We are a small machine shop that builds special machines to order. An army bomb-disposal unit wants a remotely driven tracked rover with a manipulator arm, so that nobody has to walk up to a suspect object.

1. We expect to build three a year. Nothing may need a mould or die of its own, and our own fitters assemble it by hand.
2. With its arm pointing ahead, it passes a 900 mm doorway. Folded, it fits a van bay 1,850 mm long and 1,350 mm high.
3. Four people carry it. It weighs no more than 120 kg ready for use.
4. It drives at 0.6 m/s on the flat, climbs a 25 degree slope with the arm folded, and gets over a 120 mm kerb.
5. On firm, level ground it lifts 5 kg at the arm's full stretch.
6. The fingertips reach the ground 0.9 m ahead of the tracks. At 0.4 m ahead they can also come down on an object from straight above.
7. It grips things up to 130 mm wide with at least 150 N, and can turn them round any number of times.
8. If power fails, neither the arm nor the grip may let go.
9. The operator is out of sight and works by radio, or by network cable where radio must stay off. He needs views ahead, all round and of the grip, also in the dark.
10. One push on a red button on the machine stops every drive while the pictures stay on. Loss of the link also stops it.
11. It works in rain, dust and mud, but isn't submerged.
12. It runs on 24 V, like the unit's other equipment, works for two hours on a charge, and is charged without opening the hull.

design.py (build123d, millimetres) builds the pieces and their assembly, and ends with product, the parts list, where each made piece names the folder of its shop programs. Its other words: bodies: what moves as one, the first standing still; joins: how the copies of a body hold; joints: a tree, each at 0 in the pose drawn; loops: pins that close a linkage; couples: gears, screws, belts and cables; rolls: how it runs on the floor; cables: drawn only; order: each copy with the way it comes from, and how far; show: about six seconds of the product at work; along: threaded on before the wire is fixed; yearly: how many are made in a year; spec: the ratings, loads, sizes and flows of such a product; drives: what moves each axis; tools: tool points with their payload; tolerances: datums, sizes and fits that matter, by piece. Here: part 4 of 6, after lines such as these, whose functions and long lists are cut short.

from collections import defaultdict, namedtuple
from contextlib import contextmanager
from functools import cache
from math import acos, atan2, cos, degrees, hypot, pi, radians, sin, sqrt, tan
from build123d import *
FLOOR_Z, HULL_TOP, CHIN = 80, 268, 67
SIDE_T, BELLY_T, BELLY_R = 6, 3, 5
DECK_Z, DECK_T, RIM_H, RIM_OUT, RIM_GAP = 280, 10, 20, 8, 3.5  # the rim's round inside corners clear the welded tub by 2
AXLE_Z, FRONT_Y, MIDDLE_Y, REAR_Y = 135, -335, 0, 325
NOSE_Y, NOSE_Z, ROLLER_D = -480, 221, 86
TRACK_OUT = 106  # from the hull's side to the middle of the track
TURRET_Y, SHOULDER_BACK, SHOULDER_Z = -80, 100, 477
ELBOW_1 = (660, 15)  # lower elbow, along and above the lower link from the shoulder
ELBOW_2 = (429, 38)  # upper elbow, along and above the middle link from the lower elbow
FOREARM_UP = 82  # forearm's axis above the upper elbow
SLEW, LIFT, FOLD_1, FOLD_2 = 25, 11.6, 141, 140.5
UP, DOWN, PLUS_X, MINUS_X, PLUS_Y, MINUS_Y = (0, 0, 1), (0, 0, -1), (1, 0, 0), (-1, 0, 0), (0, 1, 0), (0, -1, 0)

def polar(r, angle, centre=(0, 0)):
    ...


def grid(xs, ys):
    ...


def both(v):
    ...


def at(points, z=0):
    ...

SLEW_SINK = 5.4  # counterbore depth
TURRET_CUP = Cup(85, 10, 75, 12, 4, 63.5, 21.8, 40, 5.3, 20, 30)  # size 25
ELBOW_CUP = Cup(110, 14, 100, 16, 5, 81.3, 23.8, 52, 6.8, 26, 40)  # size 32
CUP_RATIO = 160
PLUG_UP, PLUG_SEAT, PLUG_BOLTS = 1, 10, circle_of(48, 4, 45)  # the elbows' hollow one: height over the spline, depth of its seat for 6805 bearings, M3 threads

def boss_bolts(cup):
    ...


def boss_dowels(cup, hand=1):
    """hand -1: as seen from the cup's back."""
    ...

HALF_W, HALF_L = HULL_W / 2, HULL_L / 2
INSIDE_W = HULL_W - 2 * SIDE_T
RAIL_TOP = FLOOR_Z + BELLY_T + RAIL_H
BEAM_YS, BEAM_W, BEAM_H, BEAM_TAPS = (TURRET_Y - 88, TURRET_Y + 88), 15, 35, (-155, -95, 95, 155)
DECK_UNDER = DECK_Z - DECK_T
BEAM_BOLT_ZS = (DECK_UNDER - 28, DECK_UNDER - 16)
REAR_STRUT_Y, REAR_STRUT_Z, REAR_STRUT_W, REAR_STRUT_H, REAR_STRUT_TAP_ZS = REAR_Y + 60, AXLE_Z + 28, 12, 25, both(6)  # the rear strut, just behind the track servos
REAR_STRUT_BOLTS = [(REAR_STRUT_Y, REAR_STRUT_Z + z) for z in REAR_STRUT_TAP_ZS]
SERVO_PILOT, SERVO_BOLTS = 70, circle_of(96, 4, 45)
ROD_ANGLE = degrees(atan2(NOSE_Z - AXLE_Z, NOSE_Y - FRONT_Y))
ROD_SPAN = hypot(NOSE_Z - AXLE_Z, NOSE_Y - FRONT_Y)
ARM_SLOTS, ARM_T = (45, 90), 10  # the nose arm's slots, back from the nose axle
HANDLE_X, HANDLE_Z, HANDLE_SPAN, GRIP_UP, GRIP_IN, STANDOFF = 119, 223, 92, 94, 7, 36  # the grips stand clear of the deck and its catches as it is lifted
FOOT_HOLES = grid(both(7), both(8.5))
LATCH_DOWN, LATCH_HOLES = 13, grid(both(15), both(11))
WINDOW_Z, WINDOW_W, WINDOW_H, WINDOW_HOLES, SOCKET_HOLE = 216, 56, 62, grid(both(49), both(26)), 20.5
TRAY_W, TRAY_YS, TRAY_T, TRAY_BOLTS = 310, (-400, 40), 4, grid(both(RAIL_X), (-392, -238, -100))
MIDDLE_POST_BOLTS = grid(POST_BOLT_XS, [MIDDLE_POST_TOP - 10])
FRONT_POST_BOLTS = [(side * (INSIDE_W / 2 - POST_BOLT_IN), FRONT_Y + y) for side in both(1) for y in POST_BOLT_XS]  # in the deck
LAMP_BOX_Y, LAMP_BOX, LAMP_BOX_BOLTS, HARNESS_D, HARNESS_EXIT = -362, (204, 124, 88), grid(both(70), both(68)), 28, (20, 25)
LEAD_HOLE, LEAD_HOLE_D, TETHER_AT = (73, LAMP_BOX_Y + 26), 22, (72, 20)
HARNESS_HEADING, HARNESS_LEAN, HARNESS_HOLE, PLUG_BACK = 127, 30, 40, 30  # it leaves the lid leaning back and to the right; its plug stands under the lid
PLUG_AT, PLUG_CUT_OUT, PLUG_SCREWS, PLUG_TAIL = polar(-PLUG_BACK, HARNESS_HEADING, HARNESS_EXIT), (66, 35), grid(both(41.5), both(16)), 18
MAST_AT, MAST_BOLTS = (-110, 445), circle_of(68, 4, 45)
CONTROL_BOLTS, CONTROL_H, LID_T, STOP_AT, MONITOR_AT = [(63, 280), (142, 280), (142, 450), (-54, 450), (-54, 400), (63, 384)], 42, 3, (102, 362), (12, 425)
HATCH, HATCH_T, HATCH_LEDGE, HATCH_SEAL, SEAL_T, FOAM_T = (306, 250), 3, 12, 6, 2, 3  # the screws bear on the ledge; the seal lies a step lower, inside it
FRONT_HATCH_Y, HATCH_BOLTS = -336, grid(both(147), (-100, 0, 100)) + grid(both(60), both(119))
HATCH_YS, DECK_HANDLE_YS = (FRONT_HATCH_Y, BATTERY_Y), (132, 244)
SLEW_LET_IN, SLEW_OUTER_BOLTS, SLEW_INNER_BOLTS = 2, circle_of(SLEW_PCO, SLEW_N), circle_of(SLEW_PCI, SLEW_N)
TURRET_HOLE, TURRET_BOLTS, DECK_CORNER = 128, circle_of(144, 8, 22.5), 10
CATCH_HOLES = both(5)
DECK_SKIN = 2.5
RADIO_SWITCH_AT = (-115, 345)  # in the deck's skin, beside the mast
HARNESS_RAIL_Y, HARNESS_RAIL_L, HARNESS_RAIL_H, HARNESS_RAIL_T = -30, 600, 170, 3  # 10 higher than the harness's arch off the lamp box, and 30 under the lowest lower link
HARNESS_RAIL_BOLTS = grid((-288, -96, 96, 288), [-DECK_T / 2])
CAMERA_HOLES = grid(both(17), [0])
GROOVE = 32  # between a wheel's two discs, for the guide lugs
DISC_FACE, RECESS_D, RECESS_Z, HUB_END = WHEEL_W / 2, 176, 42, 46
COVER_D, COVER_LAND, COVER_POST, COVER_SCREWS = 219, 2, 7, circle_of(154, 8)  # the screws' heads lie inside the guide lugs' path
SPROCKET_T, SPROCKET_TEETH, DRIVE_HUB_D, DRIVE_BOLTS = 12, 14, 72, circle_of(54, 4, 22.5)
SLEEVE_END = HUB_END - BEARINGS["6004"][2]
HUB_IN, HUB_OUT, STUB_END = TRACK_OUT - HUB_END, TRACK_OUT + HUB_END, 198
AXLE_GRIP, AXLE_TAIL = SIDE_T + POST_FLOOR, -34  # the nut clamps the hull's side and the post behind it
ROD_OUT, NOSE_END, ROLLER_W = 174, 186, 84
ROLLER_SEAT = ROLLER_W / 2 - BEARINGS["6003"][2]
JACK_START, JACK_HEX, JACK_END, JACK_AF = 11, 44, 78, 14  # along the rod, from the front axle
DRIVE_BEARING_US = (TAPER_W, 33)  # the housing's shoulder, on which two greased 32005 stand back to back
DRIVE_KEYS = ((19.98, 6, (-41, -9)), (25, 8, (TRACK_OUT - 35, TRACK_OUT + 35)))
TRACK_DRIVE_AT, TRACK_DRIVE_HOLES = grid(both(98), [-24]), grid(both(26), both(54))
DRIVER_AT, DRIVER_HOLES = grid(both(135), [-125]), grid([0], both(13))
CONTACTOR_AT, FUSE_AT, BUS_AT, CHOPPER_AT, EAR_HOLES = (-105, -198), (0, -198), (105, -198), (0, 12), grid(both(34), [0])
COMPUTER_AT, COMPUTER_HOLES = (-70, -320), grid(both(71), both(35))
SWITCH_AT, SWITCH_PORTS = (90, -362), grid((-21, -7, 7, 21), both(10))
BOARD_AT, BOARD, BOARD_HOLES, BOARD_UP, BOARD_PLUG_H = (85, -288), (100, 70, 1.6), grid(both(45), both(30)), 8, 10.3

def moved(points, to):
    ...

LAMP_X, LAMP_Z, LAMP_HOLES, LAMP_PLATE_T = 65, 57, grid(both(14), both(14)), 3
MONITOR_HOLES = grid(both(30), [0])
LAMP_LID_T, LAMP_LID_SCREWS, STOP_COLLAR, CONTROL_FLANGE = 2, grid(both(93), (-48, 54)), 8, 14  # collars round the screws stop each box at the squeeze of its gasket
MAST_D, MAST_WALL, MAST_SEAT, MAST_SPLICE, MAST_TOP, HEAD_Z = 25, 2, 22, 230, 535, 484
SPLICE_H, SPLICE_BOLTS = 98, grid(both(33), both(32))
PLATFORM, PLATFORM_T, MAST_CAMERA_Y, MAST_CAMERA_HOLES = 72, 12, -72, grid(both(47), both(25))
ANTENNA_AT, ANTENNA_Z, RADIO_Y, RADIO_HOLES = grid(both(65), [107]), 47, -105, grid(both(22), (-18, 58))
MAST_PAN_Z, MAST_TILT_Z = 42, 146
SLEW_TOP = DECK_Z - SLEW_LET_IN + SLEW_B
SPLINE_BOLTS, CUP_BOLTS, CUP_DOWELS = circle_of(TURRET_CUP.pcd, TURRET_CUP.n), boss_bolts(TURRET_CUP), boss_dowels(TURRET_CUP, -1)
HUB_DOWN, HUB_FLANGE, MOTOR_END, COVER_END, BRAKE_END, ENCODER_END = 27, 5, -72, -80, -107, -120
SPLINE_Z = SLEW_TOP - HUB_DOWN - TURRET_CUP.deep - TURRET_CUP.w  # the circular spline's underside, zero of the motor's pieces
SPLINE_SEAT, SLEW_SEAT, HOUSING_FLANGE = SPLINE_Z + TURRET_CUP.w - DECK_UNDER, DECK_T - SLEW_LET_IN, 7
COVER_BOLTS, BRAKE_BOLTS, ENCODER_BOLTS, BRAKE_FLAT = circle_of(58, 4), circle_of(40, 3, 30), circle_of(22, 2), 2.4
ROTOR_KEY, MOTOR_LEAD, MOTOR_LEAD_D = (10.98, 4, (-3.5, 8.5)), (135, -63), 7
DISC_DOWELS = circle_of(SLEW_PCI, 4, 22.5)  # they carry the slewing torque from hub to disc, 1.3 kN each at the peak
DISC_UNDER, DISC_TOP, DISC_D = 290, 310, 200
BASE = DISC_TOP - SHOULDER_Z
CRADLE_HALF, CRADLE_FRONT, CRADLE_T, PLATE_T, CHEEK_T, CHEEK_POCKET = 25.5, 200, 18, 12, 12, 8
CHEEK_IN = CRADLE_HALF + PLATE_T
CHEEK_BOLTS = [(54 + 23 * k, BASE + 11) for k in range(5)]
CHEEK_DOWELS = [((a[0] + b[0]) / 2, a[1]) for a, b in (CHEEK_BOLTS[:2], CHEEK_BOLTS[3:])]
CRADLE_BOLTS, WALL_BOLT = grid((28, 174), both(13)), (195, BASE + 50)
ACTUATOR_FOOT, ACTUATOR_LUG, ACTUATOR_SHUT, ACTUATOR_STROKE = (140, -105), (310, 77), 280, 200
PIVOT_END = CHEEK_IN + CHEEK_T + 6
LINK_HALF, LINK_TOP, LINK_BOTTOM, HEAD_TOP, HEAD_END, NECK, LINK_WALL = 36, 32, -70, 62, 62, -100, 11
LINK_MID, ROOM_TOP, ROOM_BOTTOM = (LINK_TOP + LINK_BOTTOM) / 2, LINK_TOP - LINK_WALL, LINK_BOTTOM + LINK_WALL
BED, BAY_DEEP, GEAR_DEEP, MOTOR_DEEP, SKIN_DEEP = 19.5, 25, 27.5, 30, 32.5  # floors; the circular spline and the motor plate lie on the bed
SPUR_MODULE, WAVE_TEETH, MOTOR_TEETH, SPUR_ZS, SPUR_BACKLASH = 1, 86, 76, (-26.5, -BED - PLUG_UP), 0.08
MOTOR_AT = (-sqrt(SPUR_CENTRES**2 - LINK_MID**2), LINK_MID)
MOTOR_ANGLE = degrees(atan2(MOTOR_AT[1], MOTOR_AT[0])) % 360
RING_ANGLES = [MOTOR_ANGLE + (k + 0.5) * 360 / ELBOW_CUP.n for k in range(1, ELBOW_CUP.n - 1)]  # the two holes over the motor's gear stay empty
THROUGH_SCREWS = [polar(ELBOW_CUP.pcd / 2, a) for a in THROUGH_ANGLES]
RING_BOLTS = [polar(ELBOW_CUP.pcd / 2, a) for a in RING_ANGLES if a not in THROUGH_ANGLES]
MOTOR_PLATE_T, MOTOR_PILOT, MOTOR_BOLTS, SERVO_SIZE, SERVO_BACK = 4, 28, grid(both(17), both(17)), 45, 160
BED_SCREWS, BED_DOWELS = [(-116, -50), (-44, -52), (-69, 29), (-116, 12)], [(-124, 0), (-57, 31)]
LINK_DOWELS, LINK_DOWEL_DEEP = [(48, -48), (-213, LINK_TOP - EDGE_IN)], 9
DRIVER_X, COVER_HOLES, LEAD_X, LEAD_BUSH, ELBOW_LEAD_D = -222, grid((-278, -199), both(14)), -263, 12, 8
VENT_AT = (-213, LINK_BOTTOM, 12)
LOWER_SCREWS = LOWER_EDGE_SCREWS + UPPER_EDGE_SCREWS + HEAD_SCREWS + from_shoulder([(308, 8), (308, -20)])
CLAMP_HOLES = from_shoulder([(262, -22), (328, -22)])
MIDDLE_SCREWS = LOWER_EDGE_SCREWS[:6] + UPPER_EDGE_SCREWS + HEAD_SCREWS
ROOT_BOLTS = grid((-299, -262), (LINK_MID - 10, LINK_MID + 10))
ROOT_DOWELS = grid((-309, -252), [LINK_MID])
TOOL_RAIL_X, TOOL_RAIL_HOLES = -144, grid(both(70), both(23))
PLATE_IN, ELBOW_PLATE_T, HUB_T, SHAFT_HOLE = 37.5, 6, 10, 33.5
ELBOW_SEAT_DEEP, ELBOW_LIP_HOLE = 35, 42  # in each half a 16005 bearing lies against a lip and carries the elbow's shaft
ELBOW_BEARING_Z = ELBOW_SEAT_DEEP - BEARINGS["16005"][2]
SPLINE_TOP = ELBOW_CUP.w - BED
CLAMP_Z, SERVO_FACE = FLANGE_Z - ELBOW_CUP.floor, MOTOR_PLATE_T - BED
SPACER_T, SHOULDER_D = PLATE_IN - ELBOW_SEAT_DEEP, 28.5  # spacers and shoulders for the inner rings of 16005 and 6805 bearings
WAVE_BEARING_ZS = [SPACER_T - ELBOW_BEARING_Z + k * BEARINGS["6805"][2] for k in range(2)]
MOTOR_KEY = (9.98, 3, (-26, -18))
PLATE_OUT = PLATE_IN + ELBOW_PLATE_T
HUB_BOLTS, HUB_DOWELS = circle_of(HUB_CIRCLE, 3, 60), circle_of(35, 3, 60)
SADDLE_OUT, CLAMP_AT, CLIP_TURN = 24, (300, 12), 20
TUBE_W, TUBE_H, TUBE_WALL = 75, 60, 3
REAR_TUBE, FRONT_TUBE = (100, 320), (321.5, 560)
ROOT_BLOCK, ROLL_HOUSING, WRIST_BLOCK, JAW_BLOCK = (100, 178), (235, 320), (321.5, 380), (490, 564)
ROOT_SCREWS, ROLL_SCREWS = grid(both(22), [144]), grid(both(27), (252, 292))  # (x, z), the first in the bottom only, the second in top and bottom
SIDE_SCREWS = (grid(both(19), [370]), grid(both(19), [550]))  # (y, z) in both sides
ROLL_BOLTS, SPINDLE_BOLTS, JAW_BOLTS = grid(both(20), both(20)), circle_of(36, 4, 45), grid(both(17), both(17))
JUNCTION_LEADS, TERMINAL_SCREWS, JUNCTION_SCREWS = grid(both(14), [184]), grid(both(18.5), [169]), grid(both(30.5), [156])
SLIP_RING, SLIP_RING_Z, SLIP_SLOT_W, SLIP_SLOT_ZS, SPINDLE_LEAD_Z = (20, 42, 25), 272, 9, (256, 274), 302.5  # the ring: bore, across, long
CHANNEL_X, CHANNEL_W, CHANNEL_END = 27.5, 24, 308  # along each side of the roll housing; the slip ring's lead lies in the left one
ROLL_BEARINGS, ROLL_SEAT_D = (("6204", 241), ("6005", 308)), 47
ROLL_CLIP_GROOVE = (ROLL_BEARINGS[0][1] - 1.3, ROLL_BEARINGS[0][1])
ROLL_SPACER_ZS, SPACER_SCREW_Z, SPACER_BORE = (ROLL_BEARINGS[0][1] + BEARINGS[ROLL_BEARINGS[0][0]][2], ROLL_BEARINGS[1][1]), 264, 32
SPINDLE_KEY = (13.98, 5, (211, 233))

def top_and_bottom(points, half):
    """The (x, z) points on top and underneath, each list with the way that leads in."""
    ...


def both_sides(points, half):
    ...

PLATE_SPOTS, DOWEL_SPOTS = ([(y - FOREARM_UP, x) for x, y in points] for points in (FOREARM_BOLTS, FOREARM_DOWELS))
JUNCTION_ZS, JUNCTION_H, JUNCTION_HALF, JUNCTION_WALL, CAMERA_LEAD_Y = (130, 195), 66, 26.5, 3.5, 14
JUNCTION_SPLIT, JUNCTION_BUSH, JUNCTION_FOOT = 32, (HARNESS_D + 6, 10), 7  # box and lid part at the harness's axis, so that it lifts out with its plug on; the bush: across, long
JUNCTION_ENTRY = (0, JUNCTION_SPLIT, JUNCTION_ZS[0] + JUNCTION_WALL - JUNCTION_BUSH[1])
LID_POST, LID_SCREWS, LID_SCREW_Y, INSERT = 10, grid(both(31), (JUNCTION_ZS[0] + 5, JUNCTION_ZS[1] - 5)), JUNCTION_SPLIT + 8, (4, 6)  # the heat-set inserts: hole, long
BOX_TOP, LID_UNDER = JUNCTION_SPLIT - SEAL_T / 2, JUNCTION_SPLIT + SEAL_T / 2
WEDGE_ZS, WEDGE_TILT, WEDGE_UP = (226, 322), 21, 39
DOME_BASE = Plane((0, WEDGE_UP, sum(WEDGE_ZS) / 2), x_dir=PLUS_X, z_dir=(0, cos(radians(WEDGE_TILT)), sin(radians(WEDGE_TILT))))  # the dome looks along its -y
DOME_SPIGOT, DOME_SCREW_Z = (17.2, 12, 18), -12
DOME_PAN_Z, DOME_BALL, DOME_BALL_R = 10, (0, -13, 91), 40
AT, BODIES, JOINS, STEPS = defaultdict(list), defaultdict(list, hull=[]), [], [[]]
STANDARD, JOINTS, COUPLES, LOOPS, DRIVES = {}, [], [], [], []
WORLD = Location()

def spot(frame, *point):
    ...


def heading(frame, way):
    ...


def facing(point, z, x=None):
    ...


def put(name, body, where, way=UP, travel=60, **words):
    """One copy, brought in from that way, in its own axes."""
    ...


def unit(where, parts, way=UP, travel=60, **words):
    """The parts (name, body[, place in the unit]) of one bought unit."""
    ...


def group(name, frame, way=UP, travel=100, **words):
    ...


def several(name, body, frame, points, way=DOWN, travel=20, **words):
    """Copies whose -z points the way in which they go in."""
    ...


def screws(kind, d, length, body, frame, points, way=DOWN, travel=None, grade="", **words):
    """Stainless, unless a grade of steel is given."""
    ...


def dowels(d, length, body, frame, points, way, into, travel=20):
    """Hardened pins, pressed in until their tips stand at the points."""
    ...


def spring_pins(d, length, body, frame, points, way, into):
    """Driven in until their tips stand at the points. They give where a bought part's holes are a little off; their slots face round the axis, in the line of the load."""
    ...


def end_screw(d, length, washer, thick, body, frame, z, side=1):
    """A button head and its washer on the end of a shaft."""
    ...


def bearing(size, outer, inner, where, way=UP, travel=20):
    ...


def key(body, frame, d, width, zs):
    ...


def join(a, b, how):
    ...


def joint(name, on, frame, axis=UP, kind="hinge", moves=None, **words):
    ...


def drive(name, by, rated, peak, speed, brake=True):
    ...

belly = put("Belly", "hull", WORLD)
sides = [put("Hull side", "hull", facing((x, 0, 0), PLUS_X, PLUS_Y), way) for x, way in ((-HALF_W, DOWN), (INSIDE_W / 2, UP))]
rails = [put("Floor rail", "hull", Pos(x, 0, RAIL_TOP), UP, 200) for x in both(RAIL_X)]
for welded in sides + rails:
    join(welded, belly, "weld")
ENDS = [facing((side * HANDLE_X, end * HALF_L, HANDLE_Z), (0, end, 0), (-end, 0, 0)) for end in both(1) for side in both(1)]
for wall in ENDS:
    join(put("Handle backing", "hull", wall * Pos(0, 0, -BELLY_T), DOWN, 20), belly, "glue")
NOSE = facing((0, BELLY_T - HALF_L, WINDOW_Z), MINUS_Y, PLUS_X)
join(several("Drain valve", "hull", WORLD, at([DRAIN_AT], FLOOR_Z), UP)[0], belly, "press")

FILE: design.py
with group("nose camera", NOSE, DOWN, 60):
    hood = put("Nose hood", "hull", NOSE)
    join(put("Hood gasket", "hull", NOSE * Pos(0, 0, -SEAL_T), UP, 10), hood, "glue")
    put("Board camera", "hull", NOSE * Pos(0, 0, -28))
    screws("Tapping", 2.9, 9.5, "hull", NOSE, at(CAMERA_HOLES, -24))
    join(put("Nose pane", "hull", NOSE), hood, "glue")
screws("Tapping", 4.2, 13, "hull", NOSE, at(WINDOW_HOLES, BELLY_T))
TAIL = facing((0, HALF_L, WINDOW_Z), PLUS_Y, MINUS_X)
put("Charging socket", "hull", TAIL, UP, 25)
put("Charging socket nut", "hull", TAIL * Pos(0, 0, -BELLY_T - 5), DOWN, 15)
put("Rear strut", "hull", Pos(0, REAR_STRUT_Y, REAR_STRUT_Z), UP, 130)
for side in both(1):
    screws("Button", 6, 16, "hull", WORLD, [(side * HALF_W, y, z) for y, z in REAR_STRUT_BOLTS], (-side, 0, 0))


def cover_disc(name, body, face, disc):
    """The cover is bedded in sealant and screwed down."""
    join(put(name, body, face, DOWN, 20), disc, "glue")
    screws("Button", 3, 8, body, face, at(COVER_SCREWS, GROOVE / 2), UP)


# running gear
ROLLING = []

for side, hand in ((-1, "right"), (1, "left")):
    out = (side, 0, 0)
    along = (0, *polar(1, ROD_ANGLE))
    rear = facing((side * HALF_W, REAR_Y, AXLE_Z), out, UP)
    middle, front, nose = (facing((side * HALF_W, y, z), out, along) for y, z in ((MIDDLE_Y, AXLE_Z), (FRONT_Y, AXLE_Z), (NOSE_Y, NOSE_Z)))
    driven = f"{hand} drive wheel"
    servo = unit(rear * Pos(0, 0, -SIDE_T) * Rot(0, 0, 180), [("Track servo", "hull"), ("Track servo output", driven, Rot(0, 0, 180))], path=[[-side * 5, 0, 0], [0, 0, 220]])
    with group(f"{hand} drive shaft", rear, UP, 70):
        housing = put("Drive housing", "hull", rear)
        rings = [bearing("32005", "hull", driven, rear * Pos(0, 0, DRIVE_BEARING_US[0]) * Rot(180, 0, 0))]
        put("Bearing spacer", driven, rear)
        rings.append(bearing("32005", "hull", driven, rear * Pos(0, 0, DRIVE_BEARING_US[1]), UP, 30))
        seal = put("Shaft seal", "hull", rear * Pos(0, 0, 50))
        shaft = put("Drive shaft", driven, rear, DOWN, 170)
        put("Seal sleeve", driven, rear, UP, 110)
        for seat in DRIVE_KEYS:
            key(driven, rear, *seat)
    for pressed in (rings[0][0], rings[1][0], seal):
        join(pressed, housing, "press")
    screws("Cap", 6, 30, "hull", rear, at(SERVO_BOLTS, 10))
    hub = rear * Pos(0, 0, TRACK_OUT)
    with group(driven, hub, UP, 110):
        sprocket = put("Sprocket", driven, hub)
        for face in (hub, hub * Rot(180, 0, 0)):
            with group(f"drive disc {len(AT['Drive disc']) + 1}", face):
                driven_disc = put("Drive disc", driven, face)
                cover_disc("Drive cover", driven, face, driven_disc)
            screws("Cap", 6, 40, driven, face, at(DRIVE_BOLTS, HUB_END - 10))
    end_screw(10, 20, "Wheel washer", 4, driven, rear, HUB_OUT)
    joint(driven, "hull", facing(spot(hub, 0, 0, 0), PLUS_X))
    drive(driven, servo, 35, 80, 360)
    idlers = []
    for frame, y, which in ((middle, MIDDLE_Y, "Middle"), (front, FRONT_Y, "Front")):
        name, upright = f"{hand} {which.lower()} wheel", facing((side * INSIDE_W / 2, y, AXLE_Z), out, (0, side, 0))
        put(f"{which} axle", "hull", frame, UP, 40)
        put(f"{which} post", "hull", upright, DOWN, 35)
        if which == "Middle":
            screws("Button", 6, 16, "hull", upright, at(MIDDLE_POST_BOLTS, SIDE_T))
        several("Washer M16", "hull", frame, [(0, 0, -AXLE_GRIP)], UP, 30)
        several("Nut M16", "hull", frame, [(0, 0, -AXLE_GRIP - 3)], UP, 30)
        idlers.append((frame, name))
    join(put("Nose backing", "hull", nose * Pos(0, 0, -SIDE_T), DOWN, 15), sides[side > 0], "glue")
    wheels = []
    for frame, name in idlers:
        hub = frame * Pos(0, 0, TRACK_OUT)
        with group(name, hub, UP, 150):
            sleeve = put("Wheel sleeve", name, hub)
            put("Wheel spacer", "hull", hub, UP, 75)
            for face in (hub, hub * Rot(180, 0, 0)):
                with group(f"wheel disc {len(AT['Wheel disc']) + 1}", face):
                    disc = put("Wheel disc", name, face)
                    cover_disc("Wheel cover", name, face, disc)
                join(disc, sleeve, "press")
                join(bearing("6004", name, "hull", face * Pos(0, 0, SLEEVE_END))[0], disc, "press")
        joint(name, "hull", facing(spot(hub, 0, 0, 0), PLUS_X))
        wheels.append((name, disc))
    end_screw(8, 16, "Thick washer M8", 4, "hull", middle, HUB_OUT)
    name, hub = f"{hand} nose roller", nose * Pos(0, 0, TRACK_OUT)
    with group(f"{hand} nose", nose, PLUS_X, 140):
        put("Nose arm", "hull", nose)
        put("Nose axle", "hull", nose)
        screws("Countersunk", 10, 30, "hull", nose, [(0, 0, 0)], UP, grade="10.9")
        with group(name, hub, UP, 130):
            roller = put("Nose roller" if side < 0 else "Black nose roller", name, hub)
            for face in (hub, hub * Rot(180, 0, 0)):
                join(bearing("6003", name, "hull", face * Pos(0, 0, ROLLER_SEAT))[0], roller, "press")
    # The nose arm isn't bolted yet, and its roller is laid back behind the front wheel: so the track has 150 of slack, and needs 110 to pass the flanges.
    track = put("Track", "hull", facing((side * (HALF_W + TRACK_OUT), 0, 0), PLUS_X, PLUS_Y), in_place="wound")
    slots = grid([-back for back in ARM_SLOTS], [0])
    several("Washer M8", "hull", nose, at(slots, ARM_T))
    screws("Hex", 8, 30, "hull", nose, at(slots, ARM_T + 1.6))
    joint(name, "hull", facing(spot(hub, 0, 0, 0), PLUS_X))
    COUPLES += [{"follows": follower, "drive": driven, "between": [wheel, sprocket], "belt": track} for follower, wheel in [*wheels, (name, roller)]]
    ROLLING.append([driven, driven_disc])
    jack = front * facing((0, 0, ROD_OUT), PLUS_X, UP)
    with group(f"{hand} tensioner", front, UP, 60):
        put("Nose collar", "hull", nose)
        put("Jack rod", "hull", jack * Pos(0, 0, ROD_SPAN - 8), DOWN, 15)
        several("Thin nut M10", "hull", jack, [(0, 0, ROD_SPAN - 16)], UP, 110)
        several("Thin nut M10", "hull", jack, [(0, 0, JACK_END + 5)], UP, 30)
        put("Jack sleeve", "hull", jack, DOWN, 30)
        put("Stub collar", "hull", front, MINUS_X, 20)
    end_screw(8, 16, "Thick washer M8", 4, "hull", front, STUB_END)
    end_screw(8, 16, "Thick washer M8", 4, "hull", nose, NOSE_END + 0.1)

# electrics
TRAY = Pos(0, 0, RAIL_TOP + TRAY_T)
with group("tray", TRAY, UP, 220):
    tray = put("Tray", "hull", TRAY)
    units = [("Track drive", p, TRACK_DRIVE_HOLES, 4) for p in TRACK_DRIVE_AT] + [("Servo driver", p, DRIVER_HOLES, 3) for p in DRIVER_AT]
    units += [("Contactor", CONTACTOR_AT, EAR_HOLES, 4), ("Fuse holder", FUSE_AT, EAR_HOLES, 4), ("Bus block", BUS_AT, EAR_HOLES, 4), ("Brake chopper", CHOPPER_AT, EAR_HOLES, 4)]
    units += [("Network switch", SWITCH_AT, EAR_HOLES, 4), ("Computer", COMPUTER_AT, COMPUTER_HOLES, 4)]
    for name, where, pattern, d in units:
        put(name, "hull", TRAY * Pos(*where))
        screws("Cap", d, 8, "hull", TRAY, at(moved(pattern, where), 3))
    several("Board spacer", "hull", TRAY, at(moved(BOARD_HOLES, BOARD_AT)))
    put("Power board", "hull", TRAY * Pos(*BOARD_AT, BOARD_UP))
    screws("Cap", 3, 14, "hull", TRAY, at(moved(BOARD_HOLES, BOARD_AT), BOARD_UP + BOARD[2]))
screws("Cap", 5, 12, "hull", TRAY, at(TRAY_BOLTS))
for y in BEAM_YS:
    put("Cross member", "hull", Pos(0, y, DECK_UNDER))
    for side in both(1):
        screws("Button", 6, 16, "hull", WORLD, [(side * HALF_W, y, z) for z in BEAM_BOLT_ZS], (-side, 0, 0))
put("Deck gasket", "hull", Pos(0, 0, HULL_TOP))

# carrying handles; the deck lifts out between them
for wall in ENDS:
    for side, name in ((-1, "Left handle arm"), (1, "Right handle arm")):
        foot = wall * Pos(side * HANDLE_SPAN / 2, 0, 0)
        put("Handle block", "hull", foot)
        put(name, "hull", foot * Pos(0, 0, STANDOFF))
        screws("Cap", 4, 50, "hull", foot, at(FOOT_HOLES, STANDOFF + 6))
    grip = wall * facing((-HANDLE_SPAN / 2, GRIP_UP, STANDOFF - GRIP_IN), PLUS_X, PLUS_Y)
    put("Handle grip", "hull", grip, PLUS_X)
    for z, way in ((-10, UP), (HANDLE_SPAN + 10, DOWN)):
        screws("Button", 8, 20, "hull", grip, [(0, 0, z)], way)

# the deck, with the turret's drive under it
DECK = Pos(0, 0, DECK_Z)
AXIS = Pos(0, TURRET_Y, 0)
TURRET = AXIS * Rot(0, 0, SLEW - 90)
MOTOR = AXIS * Pos(0, 0, SPLINE_Z)
with group("deck", DECK, UP, 200):
    deck = put("Deck", "hull", DECK)
    join(several("Mast grommet", "hull", DECK, [(*MAST_AT, -DECK_T)], UP)[0], deck, "press")
    put("Radio switch", "hull", DECK * Pos(*RADIO_SWITCH_AT, 0), UP, 45)
    put("Radio switch nut", "hull", DECK * Pos(*RADIO_SWITCH_AT, -DECK_SKIN - 5), DOWN, 40)
    for side in both(1):
        edge = DECK * facing((side * (HALF_W + RIM_OUT), HARNESS_RAIL_Y, 0), (side, 0, 0), (0, side, 0))
        put("Harness rail", "hull", edge, UP, 20)
        screws("Button", 4, 10, "hull", edge, at(HARNESS_RAIL_BOLTS, HARNESS_RAIL_T))
    put("Turret housing", "hull", AXIS * Pos(0, 0, DECK_UNDER), DOWN)
    screws("Cap", 6, 16, "hull", AXIS, at(TURRET_BOLTS, DECK_UNDER - HOUSING_FLANGE), UP)
    unit(AXIS * Pos(0, 0, DECK_Z - SLEW_LET_IN), [("Slew bearing outer ring", "hull"), ("Slew bearing inner ring", "turret", Rot(0, 0, SLEW - 90))])
    screws("Cap", 5, 20, "hull", AXIS, at(SLEW_OUTER_BOLTS, SLEW_TOP - SLEW_SINK))
    with group("turret hub", TURRET, UP, 60):
        turret_hub = put("Turret hub", "turret", TURRET * Pos(0, 0, SLEW_TOP))
        dowels(5, 12, "turret", TURRET, at(DISC_DOWELS, SLEW_TOP + 0.3), DOWN, turret_hub)
    put("V-ring", "hull", AXIS * DECK)
    put("Turret disc", "turret", TURRET * Pos(0, 0, DISC_TOP))
    screws("Cap", 5, 25, "turret", TURRET, at(SLEW_INNER_BOLTS, DISC_TOP - 5.5), grade="12.9")
    hung = Pos(0, 0, TURRET_CUP.w) * Rot(180, 0, 0)
    cup = TURRET * Pos(0, 0, SPLINE_Z) * hung
    boss = cup * Pos(0, 0, TURRET_CUP.floor - TURRET_CUP.deep)
    flexspline = put("Flexspline", "turret", cup)
    spring_pins(4, 12, "turret", boss, at(boss_dowels(TURRET_CUP), -12.3), DOWN, turret_hub)
    put("Cup washer", "turret", boss)
    screws("Cap", 4, 16, "turret", boss, at(CUP_BOLTS, 3), grade="12.9")
    put("Circular spline", "hull", MOTOR * hung)
    with group("turret motor", MOTOR, DOWN, 40):
        housing = put("Motor housing", "hull", MOTOR)
        join(bearing("6001", "hull", "turret rotor", MOTOR * Pos(0, 0, -17), DOWN, 70)[0], housing, "press")
        stack = MOTOR * Pos(0, 0, -23) * Rot(0, 0, MOTOR_LEAD[0] - 170) * Rot(180, 0, 0)
        stator = unit(stack, [(f"Turret {part}", "hull") for part in ("stator", "windings", "motor leads")])[0]
        join(stator, housing, "glue")
        with group("turret rotor", MOTOR, DOWN, 95):
            shaft = put("Rotor shaft", "turret rotor", MOTOR)
            rotor = put("Turret rotor", "turret rotor", stack, UP, 100)
            join(rotor, shaft, "glue")
        with group("motor cover", MOTOR, DOWN):
            cover = put("Motor cover", "hull", MOTOR)
            rings = bearing("6001", "hull", "turret rotor", MOTOR * Pos(0, 0, MOTOR_END + 2))
        JOINS += [[rings[0], cover, "press"], [rings[1], shaft, "press"]]
        screws("Cap", 4, 16, "hull", MOTOR, at(COVER_BOLTS, COVER_END), UP)
        unit(MOTOR, [("Brake", "hull"), ("Brake disc", "turret rotor")], DOWN)
        screws("Cap", 3, 35, "hull", MOTOR, at(BRAKE_BOLTS, BRAKE_END), UP)
        encoder = unit(MOTOR, [("Encoder", "hull"), ("Encoder hub", "turret rotor")], DOWN)
        join(encoder[1], shaft, "glue")
        screws("Cap", 3, 18, "hull", MOTOR, at(ENCODER_BOLTS, ENCODER_END), UP)
        key("turret rotor", MOTOR, *ROTOR_KEY)
        wave = put("Wave generator", "turret rotor", MOTOR * hung * Rot(0, 0, -90), DOWN)
        end_screw(4, 10, "Large washer M4", 1, "turret rotor", MOTOR, TURRET_CUP.w)
    screws("Cap", 4, 25, "hull", MOTOR, at(SPLINE_BOLTS, -8), UP)
screws("Button", 6, 20, "hull", DECK, at(grid(BEAM_TAPS, BEAM_YS) + FRONT_POST_BOLTS))
joint("turret", "hull", AXIS * DECK, range=[-170 - SLEW, 170 - SLEW])  # the last 20 degrees or so on the right are where the mast stands, and need the arm upright
joint("turret rotor", "hull", MOTOR)
COUPLES.append({"follows": "turret rotor", "drive": "turret", "ratio": -CUP_RATIO, "between": [wave, flexspline], "unit": True})
drive("turret", [stator, rotor], 67, 170, 20)

for wall in ENDS:
    latch = wall * Pos(0, -LATCH_DOWN, 0)
    put("Latch catch", "hull", latch)
    screws("Button", 3, 8, "hull", latch, [(x, DECK_Z - DECK_T / 2 - HANDLE_Z + LATCH_DOWN, RIM_OUT + 2) for x in CATCH_HOLES])
    unit(latch, [(f"Latch {part}", "hull") for part in ("base", "lever", "grip", "bail")], path=[heading(latch, (0, 3.5, 0)), heading(latch, (0, 0, 40))])
    screws("Button", 4, 10, "hull", latch, at(LATCH_HOLES, 2))

# boxes on the deck
LAMPS = DECK * Pos(0, LAMP_BOX_Y, 0)
PLUG = LAMPS * Pos(*PLUG_AT) * Rot(0, 0, HARNESS_HEADING)
for y in HATCH_YS:
    join(put("Hatch gasket", "hull", DECK * Pos(0, y, -HATCH_T - SEAL_T), UP, 20), deck, "glue")
with group("front hatch", LAMPS, UP, 60):
    lamp_box = put("Lamp box", "hull", LAMPS)  # its front, the lamps and the camera are bedded in sealant
    join(put("Lamp plate", "hull", LAMPS * facing((0, -LAMP_BOX[1] / 2, LAMP_Z), MINUS_Y, PLUS_X), UP, 20), lamp_box, "glue")
    for x in (-LAMP_X, 0, LAMP_X):
        front = LAMPS * facing((x, -LAMP_BOX[1] / 2, LAMP_Z), MINUS_Y, PLUS_X)
        unit(front, [("Lamp", "hull"), ("Lamp emitter", "hull")] if x else [("Board camera", "hull")], UP, 20)
        screws("Tapping", 2.9, 13, "hull", front, at(LAMP_HOLES if x else CAMERA_HOLES, 4))
    FRONT_HATCH = DECK * Pos(0, FRONT_HATCH_Y, 0)
    join(put("Lamp gasket", "hull", LAMPS * Pos(0, 0, SEAL_T - FOAM_T), DOWN, 10), lamp_box, "glue")
    with group("hatch plate", FRONT_HATCH, DOWN, 80):
        plate = put("Front hatch", "hull", FRONT_HATCH)
        join(put("Hatch grommet", "hull", DECK * Pos(*LEAD_HOLE), UP, 10), plate, "press")
        unit(PLUG, [("Harness socket", "hull"), ("Harness plug", "hull")], UP, 25)  # the plug comes with the arm's harness, on which the lamp lid hangs
        screws("Cap", 4, 16, "hull", PLUG, at(PLUG_SCREWS, 4))
        several("Lock nut M4", "hull", PLUG, at(PLUG_SCREWS, -HATCH_T), UP)
    screws("Button", 4, 16, "hull", LAMPS, at(LAMP_BOX_BOLTS, SEAL_T + 4))
    several("Lock nut M4", "hull", LAMPS, at(LAMP_BOX_BOLTS, -HATCH_T), UP)
    join(put("Lamp lid gasket", "hull", LAMPS * Pos(0, 0, LAMP_BOX[2] - LAMP_LID_T - SEAL_T), UP, 10), lamp_box, "glue")
    with group("lamp lid", LAMPS, UP, 30):
        plate = put("Lamp lid", "hull", LAMPS * Pos(0, 0, LAMP_BOX[2]))
        join(put("Harness bush", "hull", PLUG, UP, 10), plate, "press")
        put("Tether socket", "hull", LAMPS * Pos(*TETHER_AT, LAMP_BOX[2]), UP, 25)
        put("Tether socket nut", "hull", LAMPS * Pos(*TETHER_AT, LAMP_BOX[2] - LAMP_LID_T - 5), DOWN, 15)
    screws("Tapping", 4.2, 13, "hull", LAMPS, at(LAMP_LID_SCREWS, LAMP_BOX[2]))
screws("Countersunk", 4, 10, "hull", FRONT_HATCH, at(HATCH_BOLTS))
with group("control box", DECK, UP, 30):
    control_box = put("Control box", "hull", DECK)
    for z, way in ((SEAL_T - FOAM_T, DOWN), (CONTROL_H - SEAL_T, UP)):
        join(put("Control gasket", "hull", DECK * Pos(0, 0, z), way, 10), control_box, "glue")
LID = DECK * Pos(0, 0, CONTROL_H)
STOP = LID * Pos(*STOP_AT, LID_T)
with group("control lid", LID, UP, 70):
    put("Control lid", "hull", LID)
    stop = unit(STOP, [("Stop button", "hull"), ("Stop button head", "stop button")])
    put("Stop button nut", "hull", STOP * Pos(0, 0, -LID_T - 6), DOWN)
    put("Stop button contacts", "hull", STOP, DOWN)
    put("Battery monitor", "hull", LID * Pos(*MONITOR_AT, LID_T))
    screws("Button", 4, 10, "hull", LID, at(moved(MONITOR_HOLES, MONITOR_AT)), UP)
screws("Cap", 4, 55, "hull", LID, at(CONTROL_BOLTS, LID_T))
joint("stop button", "hull", STOP, DOWN, "slide", range=[0, 5], holds_by=stop)

# mast
MAST = DECK * Pos(*MAST_AT, 0)
foot = put("Mast foot", "hull", MAST)
screws("Button", 6, 20, "hull", MAST, at(MAST_BOLTS, 12))
lower = put("Lower mast", "hull", MAST, UP, 70)
join(lower, foot, "glue")
join(put("Lower gaiter", "hull", MAST, UP, 80), lower, "glue")
splice = MAST * Pos(0, 0, MAST_SPLICE)
sleeve = put("Mast clamp", "hull", splice)
upper = put("Upper mast", "hull", MAST)
JOINS += [[sleeve, lower, "clamp"], [sleeve, upper, "clamp"]]
for side in both(1):
    several("Washer M4", "hull", splice, [(x, side * 9, z) for x, z in SPLICE_BOLTS], (0, -side, 0))
screws("Cap", 4, 25, "hull", splice, [(x, -9.8, z) for x, z in SPLICE_BOLTS], PLUS_Y)
several("Lock nut M4", "hull", splice, [(x, 9.8, z) for x, z in SPLICE_BOLTS], MINUS_Y)
join(put("Upper gaiter", "hull", MAST, UP, 270), upper, "glue")
HEAD = MAST * Pos(0, 0, HEAD_Z)
PAN = HEAD * Pos(0, MAST_CAMERA_Y, PLATFORM)
with group("mast head", HEAD, UP, 70):
    head = put("Mast head", "hull", HEAD)
    join(put("Mast grommet", "hull", HEAD * Pos(0, 0, PLATFORM), UP, 20), head, "press")
    radio = HEAD * Pos(0, RADIO_Y, PLATFORM - PLATFORM_T)
    put("Radio", "hull", radio, DOWN)
    screws("Cap", 4, 16, "hull", radio, at(RADIO_HOLES, PLATFORM_T - 5))
    camera = unit(PAN, [("Mast camera base", "hull"), ("Mast camera yoke", "mast pan"), ("Mast camera head", "mast tilt", Pos(0, 0, MAST_TILT_Z))])
    screws("Cap", 4, 16, "hull", PAN, at(MAST_CAMERA_HOLES, -PLATFORM_T), UP)
    several("Antenna", "hull", HEAD, at(ANTENNA_AT, ANTENNA_Z))
    several("Large washer M6", "hull", HEAD, at(ANTENNA_AT, ANTENNA_Z - 7), UP)
    several("Nut M6", "hull", HEAD, at(ANTENNA_AT, ANTENNA_Z - 8.6), UP)
join(head, upper, "glue")
joint("mast pan", "hull", PAN, range=[-175, 175])
joint("mast tilt", "mast pan", PAN * Pos(0, 0, MAST_TILT_Z), MINUS_X, range=[-60, 60])
drive("mast pan", camera[:2], 1, 2, 40)
drive("mast tilt", camera[1:], 1, 2, 40)

# turret top; in the arm's frames x is forward, y up and z to the right
SIDE = TURRET * Pos(-SHOULDER_BACK, 0, SHOULDER_Z) * Rot(90, 0, 0)
LOWER = SIDE * Rot(0, 0, LIFT)
HEAD_1 = LOWER * Pos(*ELBOW_1)
MIDDLE = HEAD_1 * Rot(0, 0, FOLD_1) * Rot(180, 0, 0)
HEAD_2 = MIDDLE * Pos(*ELBOW_2)
FOREARM = HEAD_2 * Rot(0, 0, FOLD_2) * Rot(180, 0, 0)
TUBE = FOREARM * Pos(0, FOREARM_UP) * Rot(0, 90, 0)
PLAN = FOREARM * Pos(0, FOREARM_UP) * Rot(-90, 0, 0)
STRUT = (Rot(0, 0, LIFT) * Pos(*ACTUATOR_LUG)).position - Vector(ACTUATOR_FOOT)
ACTUATOR = SIDE * facing((*ACTUATOR_FOOT, 0), STRUT, (STRUT.Y, -STRUT.X, 0))

cradle = put("Cradle", "turret", SIDE, PLUS_Y)
screws("Cap", 8, 30, "turret", SIDE, [(x, BASE + CRADLE_T, z) for x, z in CRADLE_BOLTS], MINUS_Y)
actuator = unit(ACTUATOR, [("Actuator", "actuator"), ("Actuator rod", "actuator rod", Pos(0, 0, STRUT.length))])
pivot = SIDE * Pos(*ACTUATOR_FOOT)
for side, hand in ((-1, "Left"), (1, "Right")):
    out, inward = (0, 0, side), (0, 0, -side)
    for dowel in several("Cheek dowel", "turret", SIDE, at(CHEEK_DOWELS, side * (CRADLE_HALF - 7)), inward):
        join(dowel, cradle, "press")
    with group(f"{hand.lower()} cradle plate", SIDE, out, 30):
        plate = put(f"{hand} cradle plate", "turret", SIDE * Pos(0, 0, side * CRADLE_HALF))
        join(put("Trunnion bush", "turret", pivot * facing((0, 0, side * CRADLE_HALF), out), DOWN, 20), plate, "press")
    screws("Button", 4, 20, "turret", SIDE, at([WALL_BOLT], side * CHEEK_IN), inward)
    with group(f"{hand.lower()} cheek", SIDE, out, 30):
        plate = put(f"{hand} cheek", "turret", SIDE * Pos(0, 0, side * CHEEK_IN))
        join(put("Pivot boss", "turret", SIDE * facing((0, 0, side * (CHEEK_IN + CHEEK_T)), out)), plate, "press")
    screws("Button", 6, 35, "turret", SIDE, at(CHEEK_BOLTS, side * (CHEEK_IN + CHEEK_T)), inward)


def box_link(body, following, name, head, fold, halves, bolts):
    """Builds the drive into one half of a link, and closes it with the other: a servo, a pair of spur gears and a strain wave set round the elbow's shaft."""
    wave_body, motor_body = f"{name} wave", f"{name} motor"
    output, wave_at, motor_axis = head * Rot(0, 0, fold), head * Rot(0, 0, MOTOR_ANGLE), head * Pos(*MOTOR_AT)
    motor_at, hung = motor_axis * Rot(0, 0, MOTOR_ANGLE + 180 / MOTOR_TEETH), Pos(0, 0, SPLINE_TOP) * Rot(180, 0, 0)
    first = put(halves[0], body, head)
    join(bearing("16005", body, following, head * Pos(0, 0, -ELBOW_SEAT_DEEP), UP, 40)[0], first, "press")
    for dowel in several("Dowel", body, head, at(LINK_DOWELS, -8)):
        join(dowel, first, "press")
    dowels(4, 10, body, head, at(BED_DOWELS, -BED - 6), DOWN, first)
    with group(f"{name} servo", head, UP, 40):
        servo = unit(motor_axis, [("Elbow servo", body, Pos(0, 0, SERVO_FACE)), ("Elbow servo shaft", motor_body, Rot(0, 0, MOTOR_ANGLE + 180 / MOTOR_TEETH))], UP, 20)
        key(motor_body, motor_at, *MOTOR_KEY)
        put("Motor plate", body, head * Pos(0, 0, -BED), DOWN, 20)
        screws("Countersunk", 4, 10, body, motor_axis, at(MOTOR_BOLTS, -BED), UP)
        pinion = put("Motor gear", motor_body, motor_at, DOWN, 20)
        join(pinion, servo[1], "glue")
    screws("Cap", 4, 12, body, head, at(BED_SCREWS, SERVO_FACE))
    with group(f"{name} reducer", head, UP, 70):
        shaft = put("Elbow shaft", following, output)
        flexspline = put("Elbow flexspline", following, output * hung, UP, 80)
        spring_pins(5, 12, following, output, at(boss_dowels(ELBOW_CUP, -1), CLAMP_Z + 12.5), UP, shaft)
        put("Cup clamp", following, output, DOWN, 70)
        screws("Cap", 5, 16, following, output, at(boss_bolts(ELBOW_CUP), CLAMP_Z - 3), UP, grade="12.9")
        put("Elbow circular spline", body, head * Rot(0, 0, RING_ANGLES[0]) * hung, UP, 40)
        with group(f"{name} wave generator", head, DOWN, 50):
            wave = put("Elbow wave generator", wave_body, wave_at * hung)
            for z in WAVE_BEARING_ZS[::-1]:
                bearing("6805", wave_body, following, wave_at * Pos(0, 0, z), DOWN)
            gear = put("Wave gear", wave_body, wave_at, DOWN, 15)
            screws("Countersunk", 3, 12, wave_body, wave_at, at(PLUG_BOLTS, SPUR_ZS[0]), UP)
        put("Elbow spacer", following, output * Pos(0, 0, -ELBOW_BEARING_Z), DOWN, 35)
    screws("Cap", 5, 25, body, head, at(RING_BOLTS, SPLINE_TOP), grade="12.9")
    top = head * facing((0, LINK_TOP, 0), PLUS_Y, PLUS_X)
    join(put("Lead bush", body, top * Pos(LEAD_X, 0, 0), MINUS_Y, 20), first, "press")
    with group(f"{name} lid", head, UP, 70):
        second = put(halves[1], body, head)
        join(bearing("16005", body, following, head * Pos(0, 0, ELBOW_BEARING_Z), DOWN, 40)[0], second, "press")
        several("Vent plug", body, head, [VENT_AT], PLUS_Y, 10)
    join(second, first, "glue")  # flange sealant on the joint face, all round the drive's room
    screws("Cap", 4, 40, body, head, at(bolts, LINK_HALF - 10))
    screws("Cap", 4, 55, body, head, at(THROUGH_SCREWS, LINK_HALF - 10))
    put("Servo driver", body, top * Pos(DRIVER_X, 0, 0))
    screws("Cap", 3, 10, body, top, at(moved(DRIVER_HOLES, (DRIVER_X, 0)), 3))
    with group(f"{name} driver cover", top, UP, 30):
        cover = put("Driver cover", body, top)
        join(put("Cover gasket", body, top * Pos(0, 0, SEAL_T - FOAM_T), DOWN, 10), cover, "glue")
        join(several("Cover grommet", body, top, [(-281, 0, 22)], PLUS_X, 12)[0], cover, "press")
    screws("Button", 4, 16, body, top, at(COVER_HOLES, SEAL_T + 4))
    joint(wave_body, body, head)
    joint(motor_body, body, motor_axis)
    COUPLES.append({"follows": wave_body, "drive": name, "ratio": -CUP_RATIO, "between": [wave, flexspline], "unit": True})
    COUPLES.append({"follows": motor_body, "drive": wave_body, "ratio": -WAVE_TEETH / MOTOR_TEETH, "between": [pinion, gear]})
    drive(name, servo, 178, 260, 20)  # the reducer's rating; the servo's 1.8 N m gives 220 at 68 percent efficiency, and its driver limits the peak
    return first, second


def elbow(body, root, name, clip_turn):
    """Plates and hubs on both ends of an elbow's shaft, and the harness clip on the robot's right. Gives the plates."""
    plates = []
    for side in both(1):
        out, inward = (0, 0, side), (0, 0, -side)
        several("Elbow spacer", body, root, [(0, 0, side * (PLATE_IN - SPACER_T))], inward, 30)
        plates.append(put(name, body, root * Pos(0, 0, side * (PLATE_IN + ELBOW_PLATE_T / 2) - ELBOW_PLATE_T / 2), out, 30))
        dowels(5, 12, body, root, at(HUB_DOWELS, side * PLATE_IN), inward, plates[-1])
        put("Elbow hub", body, root * facing((0, 0, side * PLATE_OUT), out, PLUS_X), UP, 20)
        face = side * (PLATE_OUT + HUB_T)
        end_screw(8, 16, "Thick washer M8", 4, body, root, face, side)
        clipped = Vector(heading(root, out)).dot(Vector(heading(SIDE, UP))) > 0
        if clipped:
            put("Hub clip", body, root * facing((0, 0, face), out, PLUS_X) * Rot(0, 0, clip_turn), UP, 20)
            several("Clip sleeve", body, root, at(HUB_BOLTS, face), inward, 10)
        screws("Button", 6, 20 if clipped else 16, body, root, at(HUB_BOLTS, face + side * 4 * clipped), inward)
    return plates

with group("lower link", ACTUATOR, UP, 330):
    halves = box_link("lower link", "middle link", "lower elbow", HEAD_1, FOLD_1, ("Lower link left", "Lower link right"), LOWER_SCREWS)
    for side, half in zip(both(1), halves):
        join(put("Shoulder bush", "lower link", LOWER * facing((0, 0, side * LINK_HALF), (0, 0, side)), UP, 30), half, "press")
    put("Harness clamp", "lower link", LOWER * Pos(0, 0, LINK_HALF), UP, 20)
    screws("Button", 4, 10, "lower link", HEAD_1, at(CLAMP_HOLES, LINK_HALF + 5))
put("Shoulder pin", "turret", SIDE, UP, 120)
put("Lug pin", "lower link", LOWER * Pos(*ACTUATOR_LUG), UP, 80)
for side in both(1):
    end_screw(10, 20, "Thick washer M10", 4, "turret", SIDE, side * PIVOT_END, side)
    screws("Button", 8, 12, "lower link", LOWER, at([ACTUATOR_LUG], side * LINK_HALF), (0, 0, -side))
joint("shoulder", "turret", SIDE, moves="lower link", range=[-1.5, 88])  # 10 to 100 degrees above level: the whole stroke of an actuator that fits between these pins
joint("actuator", "turret", pivot)
joint("actuator rod", "actuator", ACTUATOR, kind="slide", range=[ACTUATOR_SHUT - STRUT.length, ACTUATOR_SHUT + ACTUATOR_STROKE - STRUT.length])
LOOPS.append({"between": ["actuator rod", "lower link"], "at": spot(LOWER, *ACTUATOR_LUG, 0), "axis": heading(SIDE, UP)})
drive("shoulder", actuator, 340, 430, 8)  # on the shortest lever, 57 at the top, where the arm laid back asks 180; stretched forward it has 175 and asks 305

plates = elbow("middle link", MIDDLE, "Lower elbow plate", CLIP_TURN + 120)
with group("middle link", MIDDLE, PLUS_Y, 130):
    box_link("middle link", "forearm", "upper elbow", HEAD_2, FOLD_2, ("Middle link right", "Middle link left"), MIDDLE_SCREWS)
    rail = HEAD_2 * Pos(TOOL_RAIL_X, LINK_MID, LINK_HALF)
    put("Tool rail", "middle link", rail, UP, 20)
    screws("Button", 5, 10, "middle link", rail, at(TOOL_RAIL_HOLES, 5))
for side, plate in zip(both(1), plates):
    put("Plate shim", "middle link", HEAD_2 * Pos(0, 0, LINK_HALF if side > 0 else -PLATE_IN), PLUS_Y, 80)
    dowels(6, 16, "middle link", HEAD_2, at(ROOT_DOWELS, side * (PLATE_OUT - 16)), (0, 0, -side), plate)
    screws("Button", 6, 20, "middle link", HEAD_2, at(ROOT_BOLTS, side * PLATE_OUT), (0, 0, -side))
joint("lower elbow", "lower link", HEAD_1, moves="middle link", range=[-152, 8])

plates = elbow("forearm", FOREARM, "Upper elbow plate", CLIP_TURN - 120)
TOP = TUBE * Pos(0, TUBE_H / 2, 0)
WEDGE = TOP * DOME_BASE.location
with group("forearm", TUBE, PLUS_Y, 100):
    tube = put("Rear tube", "forearm", TUBE)
    for bush in several("Tube grommet", "forearm", TOP, [(x, 0, z) for x, z in JUNCTION_LEADS], MINUS_Y):
        join(bush, tube, "press")
    with group("roll unit", TUBE, UP, 220):
        housing = put("Roll housing", "forearm", TUBE)
        rear_ring, front_ring = ((size, "forearm", "wrist", TUBE * Pos(0, 0, z)) for size, z in ROLL_BEARINGS)
        with group("spindle", TUBE, UP, 120):  # the slip ring's lead goes ahead of it, out through the slot
            spindle = put("Spindle", "wrist", TUBE)
            rings = [bearing(*front_ring, DOWN, 120)]
            slip = unit(TUBE * Pos(0, 0, SLIP_RING_Z), [("Slip ring", "forearm"), ("Slip ring rotor", "wrist")], DOWN, 100)
            spacer = put("Roll spacer", "forearm", TUBE, DOWN, 110)
        screws("Button", 6, 12, "forearm", TUBE, [(-CHANNEL_X, 0, SPACER_SCREW_Z)], PLUS_X)
        rings.append(bearing(*rear_ring, DOWN, 50))
        put("Circlip", "wrist", TUBE * Pos(0, 0, ROLL_CLIP_GROOVE[0] + 0.1), DOWN, 40)
        JOINS += [[outer, housing, "press"] for outer, _ in rings] + [[slip[0], spacer, "glue"], [slip[1], spindle, "glue"]]
        key("wrist", TUBE, *SPINDLE_KEY)
        servo = unit(TUBE, [("Roll servo", "forearm"), ("Roll servo output", "wrist")], DOWN, 40)
        screws("Cap", 4, 12, "forearm", TUBE, at(ROLL_BOLTS, ROLL_HOUSING[0] - 6), UP)
    put("Root block", "forearm", TUBE, DOWN, 90)  # after the roll unit's two leads are fed up through their bushes
    screws("Button", 4, 10, "forearm", TUBE, *top_and_bottom(ROOT_SCREWS + ROLL_SCREWS, TUBE_H / 2)[0])
    junction = put("Junction box", "forearm", TOP, PLUS_Y, 20)
    for insert in several("Lid insert", "forearm", TOP, [(x, LID_UNDER, z) for x, z in LID_SCREWS], MINUS_Y, 10):
        join(insert, junction, "press")
    screws("Cap", 4, 16, "forearm", TOP, [(x, JUNCTION_FOOT, z) for x, z in JUNCTION_SCREWS], MINUS_Y)
    unit(TOP, [("Junction terminal", "forearm"), ("Junction plug", "forearm")], PLUS_Y, 40)
    screws("Cap", 4, 12, "forearm", TOP, [(x, 3, z) for x, z in TERMINAL_SCREWS], MINUS_Y)
    join(put("Junction bush", "forearm", TOP * Pos(*JUNCTION_ENTRY), PLUS_Y, 25), junction, "press")
    with group("junction lid", TOP, PLUS_Y, 40):
        junction_lid = put("Junction lid", "forearm", TOP)
        join(put("Junction gasket", "forearm", TOP * facing((0, LID_UNDER - FOAM_T, 0), PLUS_Y, PLUS_X), DOWN, 10), junction_lid, "glue")
    screws("Cap", 3, 14, "forearm", TOP, [(x, LID_SCREW_Y, z) for x, z in LID_SCREWS], MINUS_Y, 45)
    wedge = put("Camera wedge", "forearm", TOP, PLUS_Y, 30)
    for box, z, way in ((junction, JUNCTION_ZS[1], DOWN), (wedge, WEDGE_ZS[0], UP)):
        join(box, tube, "glue")  # bedded in sealant
        join(several("Tube grommet", "forearm", TOP, [(0, CAMERA_LEAD_Y, z)], way, 10)[0], box, "press")
    screws("Cap", 4, 16, "forearm", TUBE, *top_and_bottom(ROLL_SCREWS, TUBE_H / 2 + 5)[1])
    dome = unit(WEDGE, [("Dome base", "forearm"), ("Dome body", "dome pan"), ("Dome ball", "dome tilt", Pos(*DOME_BALL))], UP, 30)
    for side in both(1):
        screws("Button", 4, 10, "forearm", WEDGE, [(side * 21, 0, DOME_SCREW_Z)], (-side, 0, 0))
for (points, way), plate in zip(both_sides(DOWEL_SPOTS, PLATE_OUT - 16), plates[::-1]):
    dowels(6, 16, "forearm", TUBE, points, way, plate)
for points, way in both_sides(PLATE_SPOTS, PLATE_OUT):
    screws("Button", 6, 20, "forearm", TUBE, points, way)
joint("upper elbow", "middle link", HEAD_2, moves="forearm", range=[-145, 25])
joint("wrist roll", "forearm", TUBE * Pos(0, 0, REAR_TUBE[1]), moves="wrist")
drive("wrist roll", servo, 15, 22, 60)
joint("dome pan", "forearm", WEDGE, range=[-175, 175])
joint("dome tilt", "dome pan", WEDGE * Pos(*DOME_BALL), MINUS_X, range=[-10, 80])
drive("dome pan", dome[:2], 0.3, 0.5, 40, brake=False)
drive("dome tilt", dome[1:], 0.3, 0.5, 40, brake=False)

# wrist and gripper
put("Wrist block", "wrist", TUBE, UP, 20)
screws("Cap", 5, 16, "wrist", TUBE, at(SPINDLE_BOLTS, WRIST_BLOCK[0] + 16))
put("Front tube", "wrist", TUBE, UP, 70)
for points, way in both_sides(SIDE_SCREWS[0], TUBE_W / 2):
    screws("Button", 4, 10, "wrist", TUBE, points, way)
